**Small pneumatic gripper for pulling sprues**

**Who and why**
- Robot builders equip injection moulding machines with sprue pickers. They buy standard grippers from stock and expect a replacement to fit the same bracket.
- The gripper enters the open mould, grips the sprue, carries it out and drops it.

**Use**
- Sprues 3 to 9 mm thick, lying midway between the jaws; runners up to 0.1 kg.
- Jaws open at least 18 mm at the tips and always reach at least 20 mm past the housing.
- Each jaw grips with at least 25 N at 6 bar, 10 mm back from its tip.
- It still closes and holds a runner at 2.5 bar.
- A stuck sprue may pull with 40 N along its own length at 8 bar without damage.
- An idle jaw knocked inward must come back by itself.

**Fits and supply**
- Bracket with a 10.5 mm hole and an M10 × 1 nut; bracket and nut together are up to 12 mm thick.
- One line of filtered air, 2.5 to 8 bar, through a 6 × 4 mm hose. No electric power.
- The robot's stop vents the line; the gripper must then let go and stand open.
- Customers may add a 4 mm round magnetic switch to confirm movement.

**Limits**
- At most 40 × 20 × 120 mm with the jaws in any position, hose fitting included.
- At most 120 g.
- 5 to 60 °C, damp air, plastic dust.
- 5 million cycles, with service no more often than every 500,000.

**Volume and cost**
- 2,000 a year.
- Works cost at most €45 each; special tooling at most €3,000 in total.

---

**What the sprue asks for**

The runner weighs only 1 N, so it doesn't size anything. The 25 N grip does, and so does the 40 N pull of a stuck sprue, which acts sideways on the jaws. A single air line that must release when vented means that air closes the jaws and springs open them. The springs then take their share of the thrust, which matters most at 2.5 bar.

Parallel jaws would grip every diameter squarely, but they need two accurate slides working in plastic dust. Two pivoting jaws need drilled holes and pins. With €45 to spend, I take the pivots. The price is that the jaws are not parallel on a thick sprue: on 9 mm, each row of teeth leans about 9° and tends to push the sprue toward the tips. So the jaws get teeth whose crests lie along the sprue and resist that push. Along its own length, the sprue is held only by friction.

The pivots are 20 mm apart and the toothed row ends 35.6 mm past each pivot, measured along the row. Open, the tips stand about 20.9 mm apart. They meet after 16.7° of swing.

**Turning thrust into grip**

Toggle links would multiply the force strongly, but only near one position, and sprues from 3 to 9 mm stop the jaws at different places. They also add pivots. I choose a wedge between the jaws' tails. Its leverage changes only mildly: the roller's push acts 7.6 mm from the pivot when open and 9.7 mm when shut.

The wedge angle is a trade. At 20° a side, the rollers' 3.1 mm outward travel takes 7.4 mm of stroke. At 15° it would take 10.4 mm, and the wedge would sit closer to sticking. At 30° the stroke is short, but the frictionless grip drops to about 17 N.

Now the bore. At 6 bar, a 14 mm piston gives 0.6 × 154 = 92 N, or 83 N after a tenth for seal drag. The return spring takes 4.7 N at the start. Each roller then feels 39.2 / sin 20° = 115 N, and 115 × 7.6 mm, less 26 N mm for the jaw spring, gives 33 N at 25.6 mm from the pivot. With greased friction I estimate 27 N. A 12 mm bore gives 23 N even without friction, so 14 mm it is. At 8 bar, with the sprue midway, the grip reaches about 55 N, each roller carries up to 155 N and each pivot pin about 200 N. That is 14 MPa in double shear on a 3 mm pin.

The wedge is a round rod ending in a cone, so it can be fitted at any angle. I make it of 100Cr6, turned, hardened and ground. The rollers are the same steel, with a hollow track of 5 mm radius that follows the cone. The rod runs in a phosphor bronze bush: 2.7 mm deep at rest, through its full length when shut.

**A cylinder without a cylinder**

A bought cylinder would add length, joints and cost, so I bore the cylinder straight into the body. The body is 30 × 17 × 52 mm, with an 8 mm slot for the jaws. It holds about 15 cm³ of metal: 41 g in aluminium, 118 g in steel. The 120 g limit therefore settles on 6061-T6. Die casting loses because its tool alone would pass the €3,000 limit, and the bore would still need finishing. Milling from flat bar needs no dedicated die.

The bore is honed to 14.03 mm and hard anodising closes it to 14. The switch channel comes within 1.0 mm of its pressurised length. Treated as a tube of that wall, it sees 0.8 × 14 / (2 × 1.0) = 5.6 MPa at 8 bar.

The piston is turned acetal, so no metal rubs on the bore's anodising. Its lands measure 13.85 mm. From 20 to 60 °C it grows about 0.05 mm more than the bore. Damp takes perhaps 0.03 and the pressed-in wedge spigot up to 0.04, which still leaves some play. A 5 × 2 mm magnet sits in the piston, closed in by the spigot, while the wedge's shoulder carries the thrust past it.

**The jaws**

Both jaws are one symmetrical piece in 7075-T6, milled and hard anodised, so one set of fixtures makes 4,000 a year. The spring pocket leaves 3.5 mm of solid back. Counting only that strip, 55 N acting 20 mm away gives 1,100 / 15.7 = 70 MPa. On the same strip, the 40 N side pull adds 800 / 34.6 = 23 MPa, and the slot walls take the jaw's tilt.

One spring between the jaws opens them and keeps the rollers on the cone; another returns the piston. The return spring is the harder worked: 8 × 9.5 × 12.2 / (π × 0.8³) = 576 MPa when shut, before correction for curvature. A pin between the jaws stops a knocked jaw at 18.5°.

**Bracket, air and switch**

A steel stem carries the M10 × 1 thread outside and an M5 port inside, so air enters through the mount. Its conical collar is clamped into the bore's mouth by a 4 mm cap with two countersunk M3 screws, whose heads sit below the bracket face. A knurl in the cap takes the nut's torque. With the sprue 71 mm below the bracket, a 40 N pull gives 2.8 N m. If the stem's thread relief took all of that alone, it would see 50 MPa.

The 6 × 4 hose goes on a bought brass barb, narrow enough for the nut to pass over. There are no cables; an added switch brings its own lead. Pins, needles, seals, magnet and screws are all catalogue parts.

**Putting it together**

The stop pin and bush are pressed into the body first. The return spring and the finished piston follow from above, then the stem and cap. Each jaw gets its roller and needle, then slides in from its side. Its pivot pin slips through the front cheek and is pressed only into the rear one, so pressing can't close the slot. The jaw spring goes in before the second jaw. The barb comes last. Rollers, pivots and cone can be greased again through the side windows.

**Check against the brief**

- Sprues of 3 to 9 mm: they fit between the jaws; the hold on 9 mm is to be tested.
- Opening of 18 mm: met, 20.9 mm.
- Reach of 20 mm: met, about 23.5 mm shut and 24.7 mm open.
- Grip of 25 N at 6 bar: 33 N without friction, about 27 N with it; to be tested, as the margin is small.
- Closing and holding at 2.5 bar: about 12 N a jaw without friction; to be tested.
- Pull of 40 N: the jaw sees 70 + 23 = 93 MPa, against a yield of about 500 MPa for 7075-T6. The stem's 50 MPa leaves out the nut's preload and the relief's notch, so a tightening torque must be set and the sum redone; cheeks, cap and screws are to be tested.
- Knocked jaw: the stop and spring are there; return to be tested.
- Mount: met, the stem stands 14.5 mm above the cap, for 12 mm of bracket and nut, and its 10 mm thread passes the 10.5 mm hole.
- Air supply and hose: the barb fits the hose; tightness at 8 bar is to be tested.
- Opening when vented: the springs push the piston back with about 7 N at rest and more when shut; to be tested with worn grease.
- Switch: the channel takes it; the switching point is to be tested.
- Size of 40 × 20 × 120 mm: met, 33 × 17 × 106 mm, the width taken over the tails with the jaws shut.
- Mass of 120 g: estimated at 100 g, to be weighed.
- Heat and damp: piston play stays positive by estimate; to be tested. Only grease keeps rust off the wedge, rollers and springs; if a damp trial shows rust, they need stainless steel or a coating.
- Plastic dust: it can enter by the side windows. A trial in dust must show whether they need covers.
- Life of 5 million cycles: to be tested. I plan greasing every million, also to be proved.
- Works cost of €45 and tooling of €3,000: not costed. Bar stock, the shared jaw and catalogue pins serve them, but a priced list of parts, labour and tooling must settle both before release.

The weak spot is a sprue well off centre. One roller then takes the whole thrust, and I estimate that the vented wedge lets go only while friction stays below about 0.14. So the robot must be taught carefully and the grease kept up; how far off centre a sprue may lie is still to be worked out. Loss of air also drops the sprue, which the brief accepts.

design.py (build123d, millimetres) builds the pieces and their assembly, and ends with product, the parts list, where each made piece names the folder of its shop programs. Its other words: bodies: what moves as one, the first standing still; joins: how the copies of a body hold; joints: a tree, each at 0 in the pose drawn; stops: copies that meet at the end of a range; couples: gears, screws, belts and cables; followers: pushed along until they touch; springs: their two ends; cables: drawn only; order: each copy with the way it comes from, and how far; show: about six seconds of the product at work; stands: false if it is held, hung or bolted down; mounted: what a wall, door or bench holds; part_of: the larger machine; yearly: how many are made in a year; spec: the ratings, loads, sizes and flows of such a product; drives: what moves each axis; tools: tool points with their payload; tolerances: datums, sizes and fits that matter, by piece.

FILE: design.py
"""Single-acting pneumatic sprue gripper: air drives a conical wedge between the jaws' tails, springs open them."""

import math

from build123d import *


# Body; its heights count from the jaw end
BODY_W = 30
BODY_T = 17
BODY_L = 52
BODY_CORNER_R = 3
BODY_CHAMFER = 0.5
EDGE = 0.3  # broken edges and lead-ins
SLOT_W = 8
SLOT_DEPTH = 29.3
SLOT_R = 2
PIVOT_X = 10
PIVOT_Z = 12
PIN_D = 3
PIN_HOLE_D = PIN_D - 0.02  # reamed, a press fit, in the rear cheek only
PIN_SLIP_D = PIN_D + 0.01  # reamed, a slip fit in the front cheek, so that pressing cannot close the slot
BORE_D = 14  # H7 once anodised
BORE_HONED_D = BORE_D + 0.03  # honed to Ra 0.2 before anodising
BORE_DEPTH = 21
BORE_LEAD = 0.9  # a cone that leads the seals in and seats the stem's collar
LEAD_ANGLE = 30
SEAT_D = 13.2  # H7, for the guide bush, which stands on its floor
SEAT_DEPTH = 24.8
PASS_D = 9.5  # room for the wedge in the cheeks
PASS_DEPTH = 29.5
VENT_D = 1.5  # the spring's room breathes through the rear
VENT_Z = 33.5
STOP_Z = 12.5  # the stop pin between the jaws, pressed into the rear cheek

# C-slot for a 4 mm round cylinder switch
GROOVE_X = 8
GROOVE_D = 4.3
GROOVE_SINK = 2.2  # its axis under the front face
GROOVE_L = 33  # to the centre of the mouth's round end
CHANNEL_L = 22.5  # the round channel ends above the jaw slot, which leaves the cheek its wall
GROOVE_POINT = 140  # the drill's point
MOUTH_W = 3
MOUTH_DEPTH = GROOVE_SINK + MOUTH_W / 2
MOUTH_CHAMFER = 0.2
NOTCH_D = GROOVE_D + 0.3  # through the cap: the switch passes a cap that sits a little off
NOTCH_W = MOUTH_W + 2 * MOUTH_CHAMFER

# Cap and its ISO 10642 M3 screws
CAP_T = 4
SCREW_X = 10.5
SCREW_D = 3
SCREW_PITCH = 0.5
SCREW_L = 10
SCREW_HEAD_D = 6.72
SCREW_KEY = 2
SCREW_CLEAR_D = 3.4
SINK_D = 6.9
TAP_DEPTH = 7.5
TAP_DRILL_DEPTH = 9.5
DRILL_POINT = 118

# Stem: M10 x 1 for the robot's bracket, an M5 air port inside
STEM_D = 10
STEM_PITCH = 1
STEM_L = 14.5
STEM_CHAMFER = 0.7
RELIEF_D = 8.5
RELIEF_W = 1.6
CAP_HOLE_D = 11
NECK_D = CAP_HOLE_D + 0.03  # knurled and pressed into the cap
PLUG_D = BORE_D - 0.05  # pilots the cap in the bore
PLUG_L = 3
COLLAR_LAND = 0.2  # the rim of the plug's conical collar
COLLAR_PROUD = 0.08  # so that the cap's screws clamp the collar in its seat
PLUG_RECESS_D = 9  # takes the piston's crown, and lets the air onto the piston at home
PLUG_RECESS = 2.5
PORT_D = 5
PORT_PITCH = 0.8
PORT_DEPTH = 7.5
AIRWAY_D = 4.2
ORING_BORE = 12
ORING_CORD = 1
ORING_GROOVE_D = 12.4  # 20% squeeze
ORING_GROOVE_W = 1.3
ORING_LAND = 0.6  # under the groove

# Hose barb M5 for a 6 x 4 hose, and its washer
BARB_HEX = 6
BARB_HEX_H = 3
BARB_TURN = 45
BARB_THREAD_L = 6
BARB_NECK_D = 4
BARB_NECK_L = 1
BARB_D = 5
BARB_STEPS = (2.6, 3.6)  # length of the lower and the upper barb
BARB_TIP_D = 3.4
BARB_BORE = 2.5
WASHER_D = 7
WASHER_T = 0.5

# Jaw, about its pivot, as it stands open
JAW_T = SLOT_W - 0.3  # slot and jaw each within 0.05: 0.12 to 0.33 of play once both are anodised
JAW_BACK = 5.5
JAW_REACH = 35.6  # along the row of teeth
JAW_TIP_R = 1
JAW_BITE_R = 0.5
BITE_ANGLE = 16  # the row of teeth against the back
BITE_OFFSET = 9.6  # the crests from the pivot
TOOTH_PITCH = 2
TOOTH_DEPTH = 0.9  # 90 degree vees
TOOTH_GAPS = 13
FIRST_GAP = 33.7
JAW_HOLE_D = 3.15  # reamed; hard anodising closes it to 3.1, and it runs on the pivot pin
TAIL_X = -5.3  # the roller's axis
TAIL_Z = 10
NOSE_R = 3.5
BACK_R = JAW_BACK - TAIL_X
FORK_W = 4
FORK_DEPTH = 8
STOP_ANGLE = 18.5  # a jaw that is knocked inward meets the stop pin
HOLLOW_R = 9  # the hollow that passes round the stop pin and ends on it
POCKET_D = 6  # guides the jaw spring
POCKET_Z = -7
POCKET_X = 2  # its floor
POCKET_SEAT = 3  # round for this length above the floor
POCKET_FLARE = 2.4  # then longer toward the tip, so that the two mouths never pinch the spring
POCKET_LEAD = 0.25

# Pins and rollers
PIN_L = 16
PIN_CROWN = 0.5
PIN_LEAD = 0.5
STOP_L = 12  # ISO 8734, 3 m6; it ends short of the front cheek
NEEDLE_L = 7.5  # pressed into the fork, and shut in by the cheeks
ROLLER_D = 8
ROLLER_W = FORK_W - 0.2
ROLLER_BORE = PIN_D + 0.04  # ground, runs greased on the needle
TRACK_D = 7.6  # the roller's waist
TRACK_R = 5  # hollow, to fit round the cone and spread its load

# Piston, its cup seal and its magnet
PISTON_D = BORE_D - 0.15  # h8, acetal: its lands are its wear bands, with room to swell over the spigot and to grow at 80 C
PISTON_L = 4.4
PISTON_LAND = 1  # over the groove
CROWN_D = 8
CROWN_H = 2.2
CUP_BORE = 10
CUP_H = 2
CUP_LIP = 0.4
CUP_SPREAD = 0.15  # each lip, before it is fitted: light, for a piston that a spring returns
CUP_HEEL_D = 13.6  # clear of the bore, so that only the lip rubs
CUP_GROOVE_W = 2.3
PILOT_D = 11  # centres the return spring, on the piston and on the guide bush
PILOT_L = 0.8
MAGNET_D = 5  # about 6 mT in the groove, with side lobes under half of the switch's 2.8 mT
MAGNET_T = 2
MAGNET_EDGE = 0.2
SOCKET_D = MAGNET_D + 0.1  # takes the magnet, and after it the wedge's spigot
SOCKET_DEPTH = 6
SOCKET_LEAD = 0.4  # clears the spigot's root

# Guide bush: its base is pressed into the body, its sleeve stands inside the return spring
GUIDE_D = 9  # H7
BUSH_D = SEAT_D + 0.03
BUSH_BASE = 3.5
BUSH_L = 8.7  # its top stops the piston before the return spring is solid

# Wedge: a round rod that ends in a cone, and so works any way round
WEDGE_D = GUIDE_D - 0.04  # ground; the rod is 2.7 deep in the guide bush at home, and deeper as it closes the jaws
WEDGE_L = 21.4  # from its shoulder
WEDGE_ANGLE = 20  # a side
WEDGE_BLEND = 2  # between cone and rod
SPIGOT_D = SOCKET_D + 0.08  # knurled and pressed into the piston
SPIGOT_R = 0.5  # at its root
SPIGOT_L = SOCKET_DEPTH - MAGNET_T - 0.1  # the shoulder takes the thrust, which passes the magnet by

# Springs: wire, outer diameter, active coils, free length
RETURN_SPRING = dict(wire=0.8, outer=13, active_coils=3.5, free_length=21)  # 4.7 to 9.5 N, 310 to 630 MPa
JAW_SPRING = dict(wire=0.6, outer=5.6, active_coils=20, free_length=31)  # 3.7 to 5.9 N, 260 to 410 MPa

# Places that follow from the sizes
GROOVE_Y = GROOVE_SINK - BODY_T / 2
BORE_FLOOR = BODY_L - BORE_DEPTH
SEAT_FLOOR = BODY_L - SEAT_DEPTH
SPRING_SEAT = SEAT_FLOOR + BUSH_BASE
PISTON_TOP = BODY_L - PLUG_L
WEDGE_TOP = PISTON_TOP - PISTON_L - PILOT_L
LEAD_SLOPE = 2 * math.tan(math.radians(LEAD_ANGLE))  # on the diameter
COLLAR_D = BORE_HONED_D + (BORE_LEAD + COLLAR_PROUD - COLLAR_LAND) * LEAD_SLOPE
COLLAR_L = COLLAR_LAND + (COLLAR_D - PLUG_D) / LEAD_SLOPE
STEM_TOP = BODY_L + CAP_T + STEM_L
RETURN_SPRING_L = PISTON_TOP - PISTON_L - SPRING_SEAT
JAW_SPRING_L = 2 * (PIVOT_X + POCKET_X)
JAW_INSIDE = TAIL_X - NOSE_R


def swung(x, z, angle):
    """A point of the right jaw, turned shut about the pivot by angle."""
    a = math.radians(angle)
    return x * math.cos(a) + z * math.sin(a), z * math.cos(a) - x * math.sin(a)


def bite(along, depth=0):
    """A point of the jaw: along the row of teeth from the pivot, and depth under the crests."""
    return swung(depth - BITE_OFFSET, -along, -BITE_ANGLE)


def bite_at(x):
    """Where the line of the crests has this x."""
    a = math.radians(BITE_ANGLE)
    return bite((x + BITE_OFFSET * math.cos(a)) / math.sin(a))


def along_at(z):
    """How far along the row of teeth the line of the crests has this z."""
    a = math.radians(BITE_ANGLE)
    return (-z - BITE_OFFSET * math.sin(a)) / math.cos(a)


def apex(angle):
    """Height of the cone's apex when the jaws have shut by angle."""
    x, z = swung(TAIL_X, TAIL_Z, angle)
    a = math.radians(WEDGE_ANGLE)
    return PIVOT_Z + z - ((PIVOT_X + x) * math.cos(a) - TRACK_D / 2) / math.sin(a)


def point_length(d, angle=DRILL_POINT):
    """Length of a drill's point."""
    return d / 2 / math.tan(math.radians(angle / 2))


SWING = BITE_ANGLE + math.degrees(math.asin((PIVOT_X - BITE_OFFSET) / (JAW_REACH - JAW_BITE_R)))  # until the tip teeth meet
STROKE = apex(0) - apex(SWING)
WEDGE_APEX = WEDGE_TOP - apex(0)
WEDGE_TIP_D = 2 * (WEDGE_APEX - WEDGE_L) * math.tan(math.radians(WEDGE_ANGLE))
ROD_L = WEDGE_APEX - WEDGE_D / 2 / math.tan(math.radians(WEDGE_ANGLE))
STOP_MET = swung(-PIVOT_X, STOP_Z - PIVOT_Z, -STOP_ANGLE)  # the stop pin, seen from the jaw that meets it
HOLLOW = (STOP_MET[0] - math.sqrt((HOLLOW_R - PIN_D / 2) ** 2 - (STOP_Z - PIVOT_Z - STOP_MET[1]) ** 2), STOP_Z - PIVOT_Z)
POCKET_MOUTH = (along_at(POCKET_Z), along_at(POCKET_Z - POCKET_FLARE))
JAW_HEEL = (JAW_BACK, bite(JAW_REACH)[1] + (JAW_BACK - bite(JAW_REACH)[0]) * math.tan(math.radians(BITE_ANGLE)))
HANG = JAW_BITE_R - bite(JAW_REACH - JAW_BITE_R, JAW_BITE_R)[1] - PIVOT_Z  # the body's jaw end above the open tips
UP = (Align.CENTER, Align.CENTER, Align.MIN)
DOWN = (Align.CENTER, Align.CENTER, Align.MAX)


def lead_in(d, size=EDGE, angle=45):
    """The chamfer at a hole's mouth, to subtract: the face is z = 0, the hole runs down."""
    r = d / 2 + size * math.tan(math.radians(angle))
    return Solid.make_cone(r, d / 2, size, Plane((0, 0, 0), z_dir=(0, 0, -1)))


def drill_point(d, angle=DRILL_POINT):
    """The cone under a drilled hole, to subtract: the full diameter ends at z = 0."""
    return Solid.make_cone(d / 2, 0, point_length(d, angle), Plane((0, 0, 0), z_dir=(0, 0, -1)))


def make_body():
    front, rear = Plane.XZ.offset(BODY_T / 2), (-Plane.XZ).offset(BODY_T / 2)
    with BuildPart() as body:
        with BuildSketch(Plane.XZ) as outline:
            Rectangle(BODY_W, BODY_L, align=(Align.CENTER, Align.MIN))
            fillet(outline.vertices().group_by(Axis.Y)[0], BODY_CORNER_R)
        extrude(amount=BODY_T / 2, both=True)
        chamfer(body.faces().filter_by(Plane.XZ).edges(), BODY_CHAMFER)

        # jaw slot, which opens as a window in each side
        with BuildSketch(Plane.YZ):
            RectangleRounded(SLOT_W, 2 * SLOT_DEPTH, SLOT_R)
        extrude(amount=BODY_W / 2, both=True, mode=Mode.SUBTRACT)
        for side in (Plane.YZ, -Plane.YZ):
            with BuildSketch(side.offset(BODY_W / 2)):
                RectangleRounded(SLOT_W + 2 * EDGE, 2 * (SLOT_DEPTH + EDGE), SLOT_R + EDGE)
            extrude(amount=-EDGE, taper=45, mode=Mode.SUBTRACT)

        # pivot holes, in line through both cheeks
        for face, d in ((front, PIN_SLIP_D), (rear, PIN_HOLE_D)):
            with Locations(*[face.shift_origin((x, face.origin.Y, PIVOT_Z)) for x in (-PIVOT_X, PIVOT_X)]):
                Cylinder(d / 2, BODY_T / 2, align=DOWN, mode=Mode.SUBTRACT)
                add(lead_in(d), mode=Mode.SUBTRACT)

        # the stop pin's hole and the breather, both in the rear
        with Locations(rear.shift_origin((0, BODY_T / 2, STOP_Z))):
            Cylinder(PIN_HOLE_D / 2, BODY_T / 2, align=DOWN, mode=Mode.SUBTRACT)
            add(lead_in(PIN_HOLE_D), mode=Mode.SUBTRACT)
        with Locations(rear.shift_origin((0, BODY_T / 2, VENT_Z))):
            Cylinder(VENT_D / 2, BODY_T / 2, align=DOWN, mode=Mode.SUBTRACT)

        # cylinder, seat of the guide bush, and the wedge's way between the cheeks
        with Locations((0, 0, BODY_L)):
            Hole(BORE_HONED_D / 2, BORE_DEPTH)
            Hole(SEAT_D / 2, SEAT_DEPTH)
            Hole(PASS_D / 2, PASS_DEPTH)
            add(lead_in(BORE_HONED_D, BORE_LEAD, LEAD_ANGLE), mode=Mode.SUBTRACT)
        with Locations((0, 0, BORE_FLOOR)):
            add(lead_in(SEAT_D), mode=Mode.SUBTRACT)

        # tapped holes for the cap
        with Locations((-SCREW_X, 0, BODY_L), (SCREW_X, 0, BODY_L)):
            Hole(SCREW_D / 2, TAP_DEPTH)
            Hole((SCREW_D - SCREW_PITCH) / 2, TAP_DRILL_DEPTH)
            add(lead_in(SCREW_D), mode=Mode.SUBTRACT)
            with Locations((0, 0, -TAP_DRILL_DEPTH)):
                add(drill_point(SCREW_D - SCREW_PITCH), mode=Mode.SUBTRACT)

        # sensor groove: a drilled channel, opened by a ball-ended mouth
        end = BODY_L - GROOVE_L
        with Locations((GROOVE_X, GROOVE_Y, BODY_L - CHANNEL_L)):
            Cylinder(GROOVE_D / 2, CHANNEL_L, align=UP, mode=Mode.SUBTRACT)
            add(drill_point(GROOVE_D, GROOVE_POINT), mode=Mode.SUBTRACT)
        with BuildSketch(front):
            with Locations((GROOVE_X, BODY_L)):
                SlotCenterToCenter(2 * GROOVE_L, MOUTH_W, rotation=90)
        extrude(amount=-GROOVE_SINK, mode=Mode.SUBTRACT)
        with Locations((GROOVE_X, GROOVE_Y, end)):
            Cylinder(MOUTH_W / 2, GROOVE_L, align=UP, mode=Mode.SUBTRACT)
            Sphere(MOUTH_W / 2, rotation=(90, 0, 0), mode=Mode.SUBTRACT)
        with BuildSketch(front):
            with Locations((GROOVE_X, BODY_L)):
                SlotCenterToCenter(2 * GROOVE_L, MOUTH_W + 2 * MOUTH_CHAMFER, rotation=90)
        extrude(amount=-MOUTH_CHAMFER, taper=45, mode=Mode.SUBTRACT)
    return body.part


def make_cap():
    with BuildPart() as cap:
        with BuildSketch() as outline:
            Rectangle(BODY_W, BODY_T)
            chamfer(outline.vertices(), BODY_CHAMFER)
        extrude(amount=CAP_T)
        with Locations((0, 0, CAP_T)):
            Hole(CAP_HOLE_D / 2)
        chamfer(cap.faces().filter_by(Plane.XY).edges(), EDGE)
        with Locations((-SCREW_X, 0, CAP_T), (SCREW_X, 0, CAP_T)):
            CounterSinkHole(SCREW_CLEAR_D / 2, SINK_D / 2, counter_sink_angle=90)

        # the sensor groove runs on through the cap
        with BuildSketch():
            with Locations((GROOVE_X, GROOVE_Y)):
                Circle(NOTCH_D / 2)
                Rectangle(NOTCH_W, NOTCH_D, align=(Align.CENTER, Align.MAX))
        extrude(amount=CAP_T, mode=Mode.SUBTRACT)
    return cap.part


def make_stem():
    """z = 0 is the top of the plug's collar, which the cap clamps into the bore's cone."""
    top = CAP_T + STEM_L
    with BuildPart() as stem:
        Cylinder(PLUG_D / 2, PLUG_L, align=DOWN)
        chamfer(stem.edges().group_by(Axis.Z)[0], EDGE)
        Cylinder(COLLAR_D / 2, COLLAR_LAND, align=DOWN)
        with Locations((0, 0, -COLLAR_LAND)):
            Cone(PLUG_D / 2, COLLAR_D / 2, COLLAR_L - COLLAR_LAND, align=DOWN)
        Cylinder(NECK_D / 2, CAP_T, align=UP)
        chamfer(stem.edges().group_by(Axis.Z)[-1], EDGE)
        Cylinder(RELIEF_D / 2, CAP_T + RELIEF_W, align=UP)
        with Locations((0, 0, top)):
            Cylinder(STEM_D / 2, STEM_L - RELIEF_W, align=DOWN)
        chamfer(stem.edges().group_by(Axis.Z)[-1], STEM_CHAMFER)

        # O-ring groove
        with BuildSketch(Plane.XY.offset(ORING_LAND - PLUG_L)):
            Circle(PLUG_D / 2)
            Circle(ORING_GROOVE_D / 2, mode=Mode.SUBTRACT)
        extrude(amount=ORING_GROOVE_W, mode=Mode.SUBTRACT)

        # M5 air port, airway and recess
        with Locations((0, 0, top)):
            Hole(AIRWAY_D / 2)
            Hole(PORT_D / 2, PORT_DEPTH)
            add(lead_in(PORT_D, EDGE / 2), mode=Mode.SUBTRACT)
        with Locations((0, 0, -PLUG_L)):
            Cylinder(PLUG_RECESS_D / 2, PLUG_RECESS, align=UP, mode=Mode.SUBTRACT)
    return stem.part


def make_jaw():
    """The right jaw, open, about its pivot; the left one is the same piece turned round."""
    crown, knee = (TAIL_X, TAIL_Z + NOSE_R), (JAW_BACK, TAIL_Z + NOSE_R - BACK_R)
    with BuildPart() as jaw:
        with BuildSketch(Plane.XZ) as outline:
            with BuildLine():
                Polyline((JAW_INSIDE, TAIL_Z), bite_at(JAW_INSIDE), bite(JAW_REACH), JAW_HEEL, knee)
                RadiusArc(knee, crown, -BACK_R)
                RadiusArc(crown, (JAW_INSIDE, TAIL_Z), -NOSE_R)
            make_face()
            fillet(outline.vertices().sort_by_distance(JAW_HEEL)[0], JAW_TIP_R)
            fillet(outline.vertices().sort_by_distance(bite(JAW_REACH))[0], JAW_BITE_R)
            with Locations(HOLLOW):
                Circle(HOLLOW_R, mode=Mode.SUBTRACT)
            Circle(JAW_HOLE_D / 2, mode=Mode.SUBTRACT)
            with Locations((TAIL_X, TAIL_Z)):
                Circle(PIN_HOLE_D / 2, mode=Mode.SUBTRACT)
        extrude(amount=JAW_T / 2, both=True)
        chamfer(jaw.faces().filter_by(Plane.XZ).edges(), EDGE)

        # teeth
        with BuildSketch(Plane.XZ):
            with Locations(*[bite(FIRST_GAP - k * TOOTH_PITCH) for k in range(TOOTH_GAPS)]):
                RegularPolygon(TOOTH_DEPTH, 4, rotation=BITE_ANGLE)
        extrude(amount=JAW_T / 2, both=True, mode=Mode.SUBTRACT)

        # fork for the roller
        with BuildSketch(Plane.YZ.offset(JAW_INSIDE)):
            with Locations((0, TAIL_Z)):
                SlotCenterToCenter(ROLLER_D, FORK_W, rotation=90)
        extrude(amount=FORK_DEPTH, mode=Mode.SUBTRACT)
        with BuildSketch(Plane.YZ.offset(JAW_INSIDE)):
            with Locations((0, TAIL_Z)):
                SlotCenterToCenter(ROLLER_D, FORK_W + 2 * EDGE, rotation=90)
        extrude(amount=EDGE, taper=45, mode=Mode.SUBTRACT)

        # pocket for the spring: a round seat, an oblong way to it, and a lead-in square to the teeth
        with BuildSketch(Plane.YZ.offset(POCKET_X)):
            with Locations((0, POCKET_Z)):
                Circle(POCKET_D / 2)
        extrude(amount=-POCKET_SEAT, mode=Mode.SUBTRACT)
        with BuildSketch(Plane.YZ.offset(POCKET_X - POCKET_SEAT)):
            with Locations((0, POCKET_Z - POCKET_FLARE / 2)):
                SlotCenterToCenter(POCKET_FLARE, POCKET_D, rotation=90)
        extrude(amount=JAW_INSIDE - POCKET_X + POCKET_SEAT, mode=Mode.SUBTRACT)
        x, z = bite(sum(POCKET_MOUTH) / 2)
        with BuildSketch(Plane(Location((x, 0, z), (0, -90 - BITE_ANGLE, 0)))):
            SlotCenterToCenter(POCKET_MOUTH[1] - POCKET_MOUTH[0], POCKET_D + 2 * POCKET_LEAD)
        extrude(amount=-POCKET_D / 4, taper=45, mode=Mode.SUBTRACT)
    return jaw.part


def make_piston():
    """z = 0 is the face that rests against the stem's plug."""
    with BuildPart() as piston:
        Cylinder(PISTON_D / 2, PISTON_L, align=DOWN)
        chamfer(piston.edges().filter_by(GeomType.CIRCLE), EDGE)
        Cylinder(PILOT_D / 2, PISTON_L + PILOT_L, align=DOWN)
        chamfer(piston.edges().group_by(Axis.Z)[0], EDGE)
        Cylinder(CROWN_D / 2, CROWN_H, align=UP)
        chamfer(piston.edges().group_by(Axis.Z)[-1], EDGE)

        # groove for the cup seal
        with BuildSketch(Plane.XY.offset(-PISTON_LAND)):
            Circle(PISTON_D / 2)
            Circle(CUP_BORE / 2, mode=Mode.SUBTRACT)
        extrude(amount=-CUP_GROOVE_W, mode=Mode.SUBTRACT)

        # blind socket for the magnet and the wedge's spigot
        with Locations((-Plane.XY).offset(PISTON_L + PILOT_L)):
            Cylinder(SOCKET_D / 2, SOCKET_DEPTH, align=DOWN, mode=Mode.SUBTRACT)
            add(lead_in(SOCKET_D, SOCKET_LEAD), mode=Mode.SUBTRACT)
    return piston.part


def make_wedge():
    """z = 0 is its shoulder, which the piston pushes on."""
    with BuildPart() as wedge:
        with BuildSketch(Plane.XZ) as section:
            Polygon((0, 0), (0, -WEDGE_L), (WEDGE_TIP_D / 2, -WEDGE_L), (WEDGE_D / 2, -ROD_L), (WEDGE_D / 2, 0), align=None)
            fillet(section.vertices().sort_by_distance((WEDGE_D / 2, -ROD_L))[0], WEDGE_BLEND)
        revolve(axis=Axis.Z)
        chamfer(wedge.edges().group_by(Axis.Z)[-1], EDGE)
        Cylinder(SPIGOT_D / 2, SPIGOT_L, align=UP)
        fillet(wedge.edges().filter_by(GeomType.CIRCLE).group_by(Axis.Z)[-2].sort_by(SortBy.RADIUS)[0], SPIGOT_R)
        chamfer(wedge.edges().group_by(Axis.Z)[-1], EDGE)
    return wedge.part


def make_guide_bush():
    """It stands on z = 0; the return spring bears on its base."""
    with BuildPart() as bush:
        Cylinder(BUSH_D / 2, BUSH_BASE, align=UP)
        Cylinder(PILOT_D / 2, BUSH_L, align=UP)
        Hole(GUIDE_D / 2)
        ends = bush.edges().filter_by(GeomType.CIRCLE).group_by(Axis.Z)
        chamfer(ends[0] + ends[-1], EDGE)
    return bush.part


def make_roller():
    with BuildPart() as roller:
        Cylinder(ROLLER_D / 2, ROLLER_W)
        Hole(ROLLER_BORE / 2)
        chamfer(roller.edges().filter_by(GeomType.CIRCLE), EDGE)

        # the track for the cone
        Torus(TRACK_D / 2 + TRACK_R, TRACK_R, mode=Mode.SUBTRACT)
    return roller.part


def coil(spring, length):
    with BuildPart() as tube:
        with BuildSketch():
            Circle(spring["outer"] / 2)
            Circle(spring["outer"] / 2 - spring["wire"], mode=Mode.SUBTRACT)
        extrude(amount=length)
    return tube.part


def make_return_spring():
    return coil(RETURN_SPRING, RETURN_SPRING_L)


def make_jaw_spring():
    return coil(JAW_SPRING, JAW_SPRING_L)


def make_pivot_pin():
    """Hardened dowel pin; z = 0 is the top of its crowned end."""
    r = PIN_D / 2
    with BuildPart() as pin:
        with BuildSketch(Plane.XZ):
            with BuildLine():
                TangentArc((0, 0), (r, -PIN_CROWN), tangent=(1, 0))
                Polyline((r, -PIN_CROWN), (r, PIN_LEAD - PIN_L), (r - PIN_LEAD * math.tan(math.radians(15)), -PIN_L), (0, -PIN_L), (0, 0))
            make_face()
        revolve(axis=Axis.Z)
    return pin.part


def make_stop_pin():
    """Hardened dowel pin; its lead stands on z = 0."""
    with BuildPart() as pin:
        with Locations((0, 0, PIN_LEAD)):
            Cylinder(PIN_D / 2, STOP_L - PIN_LEAD, align=UP)
        fillet(pin.edges().sort_by(Axis.Z)[-1], 0.08 * PIN_D)
        Cone(PIN_D / 2 - PIN_LEAD * math.tan(math.radians(15)), PIN_D / 2, PIN_LEAD, align=UP)
    return pin.part


def make_needle():
    with BuildPart() as needle:
        Cylinder(PIN_D / 2, NEEDLE_L)
        fillet(needle.edges().filter_by(GeomType.CIRCLE), EDGE)
    return needle.part


def make_magnet():
    with BuildPart() as magnet:
        Cylinder(MAGNET_D / 2, MAGNET_T, align=UP)
        fillet(magnet.edges().filter_by(GeomType.CIRCLE), MAGNET_EDGE)
    return magnet.part


def make_cup_seal():
    """Its heel stands on z = 0, its lips point up at the air."""
    inner, outer = CUP_BORE / 2, BORE_D / 2
    middle = (inner + outer) / 2
    with BuildPart() as cup:
        with BuildSketch(Plane.XZ):
            Polygon((inner, 0), (CUP_HEEL_D / 2, 0), (CUP_HEEL_D / 2, CUP_H / 2), (outer + CUP_SPREAD, CUP_H), (outer + CUP_SPREAD - CUP_LIP, CUP_H),
                    (middle + CUP_LIP, CUP_H / 2), (middle - CUP_LIP, CUP_H / 2),
                    (inner - CUP_SPREAD + CUP_LIP, CUP_H), (inner - CUP_SPREAD, CUP_H), (inner, CUP_H / 2), align=None)
        revolve(axis=Axis.Z)
    return cup.part


def make_o_ring():
    with BuildPart() as ring:
        Torus((ORING_BORE + ORING_CORD) / 2, ORING_CORD / 2)
    return ring.part


def make_cap_screw():
    """ISO 10642; z = 0 is the top of its head."""
    head = (SCREW_HEAD_D - SCREW_D) / 2
    with BuildPart() as screw:
        Cylinder(SCREW_D / 2, SCREW_L, align=DOWN)
        chamfer(screw.edges().group_by(Axis.Z)[0], EDGE)
        Cone(SCREW_D / 2, SCREW_HEAD_D / 2, head, align=DOWN)
        with BuildSketch():
            RegularPolygon(SCREW_KEY / 2, 6, major_radius=False)
        extrude(amount=-0.7 * head, mode=Mode.SUBTRACT)
    return screw.part


def make_hose_barb():
    """z = 0 is the hexagon's underside."""
    lower, upper = BARB_STEPS
    with BuildPart() as barb:
        with BuildSketch():
            RegularPolygon(BARB_HEX / 2, 6, major_radius=False)
        extrude(amount=BARB_HEX_H)
        Cone(BARB_HEX / 2 + BARB_HEX_H * math.tan(math.radians(60)), BARB_HEX / 2, BARB_HEX_H, align=UP, mode=Mode.INTERSECT)
        Cylinder(PORT_D / 2, BARB_THREAD_L, align=DOWN)
        chamfer(barb.edges().group_by(Axis.Z)[0], PORT_PITCH / 2)
        with Locations((0, 0, BARB_HEX_H)):
            Cylinder(BARB_NECK_D / 2, BARB_NECK_L, align=UP)
        with Locations((0, 0, BARB_HEX_H + BARB_NECK_L)):
            Cone(BARB_D / 2, BARB_NECK_D / 2, lower, align=UP)
        with BuildSketch(Plane.XZ):
            with BuildLine():
                foot = BARB_HEX_H + BARB_NECK_L + lower
                RadiusArc((BARB_D / 2, foot), (BARB_TIP_D / 2, foot + upper), -2.5 * upper)
                Polyline((BARB_TIP_D / 2, foot + upper), (0, foot + upper), (0, foot), (BARB_D / 2, foot))
            make_face()
        revolve(axis=Axis.Z)
        Hole(BARB_BORE / 2)
    return barb.part


def make_sealing_washer():
    with BuildPart() as washer:
        Cylinder(WASHER_D / 2, WASHER_T, align=UP)
        Hole(PORT_D / 2)
    return washer.part


def on_axis(z):
    return Location((0, 0, HANG + z))


RIGHT = Location((PIVOT_X, 0, HANG + PIVOT_Z))
LEFT = Location((-PIVOT_X, 0, HANG + PIVOT_Z), (0, 0, 180))
IN_FORK = Location((TAIL_X, 0, TAIL_Z), (90, 0, 0))
SCREW_TOP = HANG + BODY_L + CAP_T - (SINK_D - SCREW_HEAD_D) / 2
SPRING_Z = HANG + PIVOT_Z + POCKET_Z

if __name__ == "__main__":
    jaw, roller, needle, pin, screw = make_jaw(), make_roller(), make_needle(), make_pivot_pin(), make_cap_screw()
    assembly = Compound(children=[
        on_axis(0) * make_body(),  # Body-1
        on_axis(BODY_L) * make_cap(),  # Cap-1
        on_axis(BODY_L) * make_stem(),  # Stem-1
        on_axis(PISTON_TOP + ORING_LAND + ORING_GROOVE_W / 2) * make_o_ring(),  # O-ring-1
        *[Location((x, 0, SCREW_TOP)) * screw for x in (SCREW_X, -SCREW_X)],  # Cap screw
        on_axis(STEM_TOP) * make_sealing_washer(),  # Sealing washer-1
        on_axis(STEM_TOP + WASHER_T) * Rot(0, 0, BARB_TURN) * make_hose_barb(),  # Hose barb-1
        on_axis(PISTON_TOP) * make_piston(),  # Piston-1
        on_axis(PISTON_TOP - PISTON_LAND - CUP_GROOVE_W) * make_cup_seal(),  # Cup seal-1
        on_axis(WEDGE_TOP + SPIGOT_L) * make_magnet(),  # Magnet-1
        on_axis(WEDGE_TOP) * make_wedge(),  # Wedge-1
        on_axis(SEAT_FLOOR) * make_guide_bush(),  # Guide bush-1
        on_axis(SPRING_SEAT) * make_return_spring(),  # Return spring-1
        *[side * jaw for side in (RIGHT, LEFT)],  # Jaw
        *[side * IN_FORK * roller for side in (RIGHT, LEFT)],  # Roller
        *[side * IN_FORK * needle for side in (RIGHT, LEFT)],  # Needle
        *[Location((x, -BODY_T / 2, HANG + PIVOT_Z), (90, 0, 0)) * pin for x in (PIVOT_X, -PIVOT_X)],  # Pivot pin
        Location((0, BODY_T / 2 - STOP_L, HANG + STOP_Z), (-90, 0, 0)) * make_stop_pin(),  # Stop pin-1
        Location((-JAW_SPRING_L / 2, 0, SPRING_Z), (0, 90, 0)) * make_jaw_spring(),  # Jaw spring-1
    ])

WORK_BAR, MOST_BAR = 6, 8
SEAL_LOSS = 0.1
THRUST_PER_BAR = (1 - SEAL_LOSS) * math.pi * BORE_D ** 2 / 4 / 10  # N, before the springs take their share
ROLLER_X, ROLLER_Z = PIVOT_X + TAIL_X, HANG + PIVOT_Z + TAIL_Z
LANDS_Z = (-PISTON_LAND / 2, -(PISTON_LAND + CUP_GROOVE_W + PISTON_L) / 2)
GRIP_ARM, GRIP_FORCE = 25, 25  # each jaw is rated 25 N at 6 bar, 25 mm from its pivot, and gives 28 or more
GRIP_X, GRIP_Z = PIVOT_X + bite(GRIP_ARM)[0], HANG + PIVOT_Z + bite(GRIP_ARM)[1]
MOST_GRIP, SPRUE_PULL = 55, 40  # N at 8 bar: on each jaw, and along a sprue that sticks in the mould until the teeth slip

product = {
    "name": "Pneumatic sprue gripper",
    "yearly": 2000,
    "pieces": {
        "Body": {"folder": "body", "material": "aluminium 6061-T6", "finish": "#b3a59e anodised aluminium"},
        "Cap": {"folder": "cap", "material": "aluminium 6061-T6", "finish": "#b3a59e anodised aluminium"},
        "Stem": {"folder": "stem", "material": "free-cutting steel 11SMnPb30", "finish": "blackened steel"},
        "Jaw": {"folder": "jaw", "material": "aluminium 7075-T6", "finish": "#5e5e60 anodised aluminium"},
        "Piston": {"folder": "piston", "material": "acetal (POM)", "finish": "white plastic"},
        "Guide bush": {"folder": "guide_bush", "material": "phosphor bronze", "finish": "bronze"},
        "Wedge": {"folder": "wedge", "material": "bearing steel 100Cr6", "finish": "ground steel"},
        "Roller": {"folder": "roller", "material": "bearing steel 100Cr6", "finish": "ground steel"},
        "Return spring": {"folder": "return_spring", "material": "spring steel", "finish": "steel"},
        "Jaw spring": {"folder": "jaw_spring", "material": "spring steel", "finish": "steel"},
        "Pivot pin": {"bought": "hardened dowel pin 3 m6 x 16, crowned end, steel, DIN 6325", "material": "hardened steel, 60 HRC", "finish": "ground steel", "grams": 0.87},
        "Stop pin": {"bought": "hardened dowel pin 3 m6 x 12, steel, ISO 8734", "material": "hardened steel, 60 HRC", "finish": "ground steel", "grams": 0.67},
        "Needle": {"bought": "needle roller 3 x 7.5, sorted 0 to -0.002, hardened steel", "material": "hardened steel, 60 HRC", "finish": "ground steel", "grams": 0.41},
        "Magnet": {"bought": "MAGNET 5x2", "material": "neodymium magnet", "finish": "nickel"},
        "Cup seal": {"bought": "pneumatic piston U-cup seal 14 x 10 x 2, low friction, NBR 70, 10 bar", "material": "rubber NBR", "finish": "black rubber", "grams": 0.15},
        "O-ring": {"bought": "ORING 12x1", "material": "rubber NBR"},
        "Cap screw": {"bought": "ISO10642 M3x10"},
        "Hose barb": {"bought": "miniature hose barb fitting M5, hose 6 x 4, straight, nickel-plated brass, 10 bar", "material": "brass", "finish": "nickel", "grams": 1.9,
                      "threads": [{"male": True, "d": PORT_D, "pitch": PORT_PITCH, "from": [0, 0, 0], "to": [0, 0, -BARB_THREAD_L]}]},
        "Sealing washer": {"bought": "flat sealing washer M5, 7 x 5 x 0.5, nylon", "material": "PA6", "finish": "white plastic", "grams": 0.01},
    },
    "bodies": {
        "frame": ["Body-1"],
        "piston": ["Piston-1", "Cup seal-1", "Magnet-1", "Wedge-1"],
        "right jaw": ["Jaw-1", "Needle-1"],
        "left jaw": ["Jaw-2", "Needle-2"],
        "right roller": ["Roller-1"],
        "left roller": ["Roller-2"],
    },
    "joins": [
        ["Stem-1", "Cap-1", "press"],  # knurled
        ["Wedge-1", "Piston-1", "press"],  # knurled; it shuts the magnet in
        ["Guide bush-1", "Body-1", "press"],
        ["Stop pin-1", "Body-1", "press"],
        ["Pivot pin-1", "Body-1", "press"],
        ["Pivot pin-2", "Body-1", "press"],
        ["Needle-1", "Jaw-1", "press"],
        ["Needle-2", "Jaw-2", "press"],
        ["Cap screw-1", "Body-1", "glue"],  # removable thread locker
        ["Cap screw-2", "Body-1", "glue"],  # removable thread locker
        ["Hose barb-1", "Stem-1", "glue"],  # removable thread sealant
    ],
    "joints": [
        # piston and wedge are round and free to turn, which changes nothing
        {"name": "piston", "type": "slide", "on": "frame", "moves": "piston", "at": [0, 0, HANG + BORE_FLOOR], "axis": [0, 0, -1], "range": [0, STROKE]},
        # the pair meets at SWING; pushed alone, a jaw goes on to the stop pin
        {"name": "right jaw", "type": "hinge", "on": "frame", "moves": "right jaw", "at": [PIVOT_X, 0, HANG + PIVOT_Z], "axis": [0, 1, 0], "range": [0, STOP_ANGLE]},
        {"name": "left jaw", "type": "hinge", "on": "frame", "moves": "left jaw", "at": [-PIVOT_X, 0, HANG + PIVOT_Z], "axis": [0, -1, 0], "range": [0, STOP_ANGLE]},
        {"name": "right roller", "type": "hinge", "on": "right jaw", "moves": "right roller", "at": [ROLLER_X, 0, ROLLER_Z], "axis": [0, 1, 0]},
        {"name": "left roller", "type": "hinge", "on": "left jaw", "moves": "left roller", "at": [-ROLLER_X, 0, ROLLER_Z], "axis": [0, -1, 0]},
    ],
    "followers": [
        {"joint": "right jaw", "between": ["Roller-1", "Wedge-1"], "toward": -1},
        {"joint": "left jaw", "between": ["Roller-2", "Wedge-1"], "toward": -1},
    ],
    "couples": [
        {"follows": "right roller", "drive": "piston", "between": ["Roller-1", "Wedge-1"], "friction": True},
        {"follows": "left roller", "drive": "piston", "between": ["Roller-2", "Wedge-1"], "friction": True},
    ],
    "stops": [
        {"joint": "piston", "at": 0, "between": ["Piston-1", "Stem-1"]},
        {"joint": "piston", "at": STROKE, "between": ["Jaw-1", "Jaw-2"]},
        {"joint": "right jaw", "at": STOP_ANGLE, "between": ["Jaw-1", "Stop pin-1"]},
        {"joint": "left jaw", "at": STOP_ANGLE, "between": ["Jaw-2", "Stop pin-1"]},
    ],
    "springs": [
        {"copy": "Return spring-1", "from": ["frame", [0, 0, HANG + SPRING_SEAT]], "to": ["piston", [0, 0, HANG + PISTON_TOP - PISTON_L]]},
        {"copy": "Jaw spring-1", "from": ["left jaw", [-JAW_SPRING_L / 2, 0, SPRING_Z]], "to": ["right jaw", [JAW_SPRING_L / 2, 0, SPRING_Z]]},
    ],
    "drives": [{"joint": "piston", "by": ["Body-1", "Piston-1"], "rated": round(WORK_BAR * THRUST_PER_BAR), "peak": round(MOST_BAR * THRUST_PER_BAR), "speed": 100}],
    "tools": [{"on": "Jaw-1", "at": [0, 0, GRIP_Z], "payload_kg": 0.1}],
    # Supply: filtered air, 2.5 to 8 bar, 1.1 cm3 a stroke, from the robot's 3/2 valve through the barb and the stem to the piston.
    # It leaves the same way, and a flow control at the valve sets the speed.
    # There is no electric rail. The robot's stop vents that valve, and the springs open the jaws.
    # A 4 mm switch in the groove, an accessory with its own lead, reads the piston's magnet.
    "cables": [],
    # Grease: lithium soap NLGI 2 with PTFE, friction 0.1 or less, on every face that runs, at the steps below.
    # Rollers, pivots and cone are greased again through the side windows every million cycles.
    "order": [
        {"put": ["Body-1"]},
        {"put": ["Stop pin-1"], "from": [0, 1, 0], "travel": 15},  # an anvil fills the slot round it, and a flat ram stops on the rear face
        {"put": ["Guide bush-1"], "from": [0, 0, 1], "travel": 30},  # pressed down to the seat's floor; then bush and cylinder are greased
        {"put": ["Return spring-1"], "from": [0, 0, 1], "travel": 30},
        {"group": "piston", "steps": [
            {"put": ["Piston-1"]},
            {"put": ["Magnet-1"], "from": [0, 0, -1], "travel": 10},
            {"put": ["Wedge-1"], "from": [0, 0, -1], "travel": 10},  # pressed up to its shoulder
            {"put": ["Cup seal-1"], "from": [0, 0, 1], "travel": 10}]},
        {"put": ["@piston"], "from": [0, 0, 1], "travel": 35},  # seal, rod and cone greased; any way round
        {"group": "cap", "steps": [
            {"put": ["Stem-1"]},
            {"put": ["Cap-1"], "from": [0, 0, 1], "travel": 22},
            {"put": ["O-ring-1"], "from": [0, 0, -1], "travel": 10}]},
        {"put": ["@cap"], "from": [0, 0, 1], "travel": 10},
        {"put": ["Cap screw-1", "Cap screw-2"], "from": [0, 0, 1], "travel": 30},
        {"group": "right jaw", "steps": [
            {"put": ["Jaw-1"]},
            {"put": ["Roller-1"], "from": [-1, 0, 0], "travel": 12},  # its bore and the fork packed with grease
            {"put": ["Needle-1"], "from": [0, -1, 0], "travel": 12}]},
        {"put": ["@right jaw"], "from": [1, 0, 0], "travel": 20},  # pivot hole, spring pocket and both sides greased
        {"put": ["Pivot pin-1"], "from": [0, -1, 0], "travel": 20},  # the rear cheek lies on the anvil, and a flat ram stops on the front face
        {"put": ["Jaw spring-1"], "from": [-1, 0, 0], "travel": 30},
        {"group": "left jaw", "steps": [
            {"put": ["Jaw-2"]},
            {"put": ["Roller-2"], "from": [1, 0, 0], "travel": 12},  # its bore and the fork packed with grease
            {"put": ["Needle-2"], "from": [0, -1, 0], "travel": 12}]},
        {"put": ["@left jaw"], "from": [-1, 0, 0], "travel": 20},  # greased as the right one
        {"put": ["Pivot pin-2"], "from": [0, -1, 0], "travel": 20},
        {"group": "barb", "steps": [
            {"put": ["Hose barb-1"]},
            {"put": ["Sealing washer-1"], "from": [0, 0, -1], "travel": 8}]},  # it stays on the thread
        {"put": ["@barb"], "from": [0, 0, 1], "travel": 10},
    ],
    "show": [
        {"move": {"piston": STROKE}, "seconds": 1},
        {"move": {"piston": STROKE}, "seconds": 0.8},
        {"move": {"piston": 0}, "seconds": 1},
        {"move": {"piston": 0}, "seconds": 0.6},
        {"move": {"piston": STROKE}, "seconds": 0.6},
        {"move": {"piston": STROKE}, "seconds": 1},
        {"move": {"piston": 0}, "seconds": 1},
    ],
    # both lands of the piston run in the cylinder
    "tolerances": {"Piston": {"features": [{"at": [PISTON_D / 2, 0, z], "size": "h8", "ra": 1.6} for z in LANDS_Z]}},
    "stands": False,
    "mounted": ["Stem-1"],
    "part_of": "sprue picker robot of an injection moulding machine",
    "spec": {
        "grams": 100,
        "size": [31, 17, 106],
        "mates": [["Stem-1", "M10x1"]],
        "work": [{"drive": "piston", "by": "fluid", "out": jaw_name, "travel": BITE_ANGLE, "newtons": GRIP_FORCE * GRIP_ARM, "rated": round(WORK_BAR * THRUST_PER_BAR)}
                 for jaw_name in ("right jaw", "left jaw")],
        "loads": [{"in": "Body-1", "bar": MOST_BAR},
                  {"on": "Jaw-1", "newtons": MOST_GRIP, "way": [1, 0, 0], "at": [GRIP_X, 0, GRIP_Z]},
                  {"on": "Jaw-2", "newtons": MOST_GRIP, "way": [-1, 0, 0], "at": [-GRIP_X, 0, GRIP_Z]},
                  {"on": "Jaw-1", "newtons": SPRUE_PULL, "way": [0, 1, 0], "at": [GRIP_X, 0, GRIP_Z]}],
        "flows": [{"of": "air", "bar": MOST_BAR, "in": [0, 0, HANG + STEM_TOP + BARB_HEX_H + sum(BARB_STEPS)], "out": [0, 0, HANG + PISTON_TOP + PLUG_RECESS], "bore": 2}],
    },
}
